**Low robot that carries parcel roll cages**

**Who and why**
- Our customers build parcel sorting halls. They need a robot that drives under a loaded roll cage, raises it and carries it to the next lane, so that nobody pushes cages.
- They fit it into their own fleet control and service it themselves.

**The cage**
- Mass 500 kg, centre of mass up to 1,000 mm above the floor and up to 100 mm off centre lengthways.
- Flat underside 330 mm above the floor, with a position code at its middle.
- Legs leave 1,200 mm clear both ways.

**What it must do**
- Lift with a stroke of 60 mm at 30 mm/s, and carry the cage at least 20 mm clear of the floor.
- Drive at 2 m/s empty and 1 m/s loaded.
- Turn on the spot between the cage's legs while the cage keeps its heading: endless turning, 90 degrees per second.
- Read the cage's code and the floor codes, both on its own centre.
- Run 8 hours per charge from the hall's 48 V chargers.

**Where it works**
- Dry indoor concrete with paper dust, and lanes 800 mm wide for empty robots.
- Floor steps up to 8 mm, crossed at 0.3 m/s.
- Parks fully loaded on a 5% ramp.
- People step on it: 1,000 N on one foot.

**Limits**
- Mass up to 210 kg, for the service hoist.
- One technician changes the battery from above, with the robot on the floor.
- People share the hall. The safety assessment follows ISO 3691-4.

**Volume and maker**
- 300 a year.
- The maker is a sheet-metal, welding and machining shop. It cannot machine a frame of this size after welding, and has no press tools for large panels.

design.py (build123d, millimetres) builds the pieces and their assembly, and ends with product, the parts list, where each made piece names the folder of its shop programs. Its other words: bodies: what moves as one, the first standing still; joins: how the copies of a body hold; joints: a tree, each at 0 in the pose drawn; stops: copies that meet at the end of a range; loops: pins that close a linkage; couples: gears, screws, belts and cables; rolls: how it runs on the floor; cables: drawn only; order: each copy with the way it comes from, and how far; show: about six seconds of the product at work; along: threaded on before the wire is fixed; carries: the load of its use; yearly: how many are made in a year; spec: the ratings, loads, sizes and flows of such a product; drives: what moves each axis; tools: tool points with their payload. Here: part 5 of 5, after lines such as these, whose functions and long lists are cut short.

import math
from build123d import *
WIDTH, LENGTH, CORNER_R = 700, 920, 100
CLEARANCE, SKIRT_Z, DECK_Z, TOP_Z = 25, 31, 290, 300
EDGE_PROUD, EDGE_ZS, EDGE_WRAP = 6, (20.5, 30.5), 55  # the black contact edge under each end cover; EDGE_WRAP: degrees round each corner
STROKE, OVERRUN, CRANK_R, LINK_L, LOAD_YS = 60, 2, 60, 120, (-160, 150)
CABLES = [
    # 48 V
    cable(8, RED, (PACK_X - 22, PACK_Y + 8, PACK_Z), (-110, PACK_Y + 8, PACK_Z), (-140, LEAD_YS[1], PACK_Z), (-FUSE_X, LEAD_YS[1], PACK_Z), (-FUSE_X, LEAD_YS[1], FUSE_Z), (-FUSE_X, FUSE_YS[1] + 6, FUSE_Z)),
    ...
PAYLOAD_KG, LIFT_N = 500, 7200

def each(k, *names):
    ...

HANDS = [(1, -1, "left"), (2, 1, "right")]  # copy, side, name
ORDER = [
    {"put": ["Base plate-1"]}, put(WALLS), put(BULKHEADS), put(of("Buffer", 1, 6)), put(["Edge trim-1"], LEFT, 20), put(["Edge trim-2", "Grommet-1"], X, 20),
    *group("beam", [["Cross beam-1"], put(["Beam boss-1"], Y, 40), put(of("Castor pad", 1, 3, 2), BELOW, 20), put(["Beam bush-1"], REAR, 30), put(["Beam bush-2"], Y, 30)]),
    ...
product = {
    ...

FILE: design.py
    # The motors start it at 0.5 m/s2 and stop it at 1, for which the tyres need a friction of 0.33, or at 0.5 with the lift up. The spring brakes give 675 N: 0.99 m/s2 with a full cage, and twice what a 5% slope asks.
    # With 500 kg whose centre is 1000 high the rear castors lift from 2.4 m/s2, or from 1.4 if it lies 100 ahead; 100 to the side as well, it puts 260 kg on a front castor.
    # Lift: 1.27 N m x 35 x 3 x 4 on a 60 mm crank at 81%; turntable: 1.27 N m x 25 x 7 at 81%. The lift's drive limits its peak to 1.2 times that, for the motor's key.
    "drives": [*[{"joint": f"{hand} wheel", "by": each(k, "Wheel gearbox", "Wheel output"), "rated": 36, "peak": 119, "speed": 1146, "brake": True} for k, _, hand in HANDS],
               {"joint": "lift", "by": each(1, "Lift gearbox", "Lift output"), "rated": LIFT_N, "peak": round(1.2 * LIFT_N), "speed": 30, "brake": True},
               {"joint": "turntable", "by": each(1, "Turn gearbox", "Turn output"), "rated": 180, "peak": 360, "speed": 90, "brake": True}],
    "tools": [{"on": "Disc facing-1", "at": [0, 0, TOP_Z], "payload_kg": PAYLOAD_KG}],
    "carries": [{"on": ["Disc facing-1"], "newtons": round(PAYLOAD_KG * 9.81)}],
    "cables": CABLES,
    "order": ORDER,
    "show": [{"move": {"roll": 600}, "seconds": 1.5}, {"move": {"lift": STROKE}, "seconds": 2}, {"move": {"turntable": 180}, "seconds": 2},
             {"move": {"roll": 0}, "seconds": 1.5}, {"move": {"lift": 0}, "seconds": 2}],
    "spec": {"size": [LENGTH + 2 * EDGE_PROUD, WIDTH, TOP_Z], "grams": 183000, "volts": 48, "run_hours": 8},
}
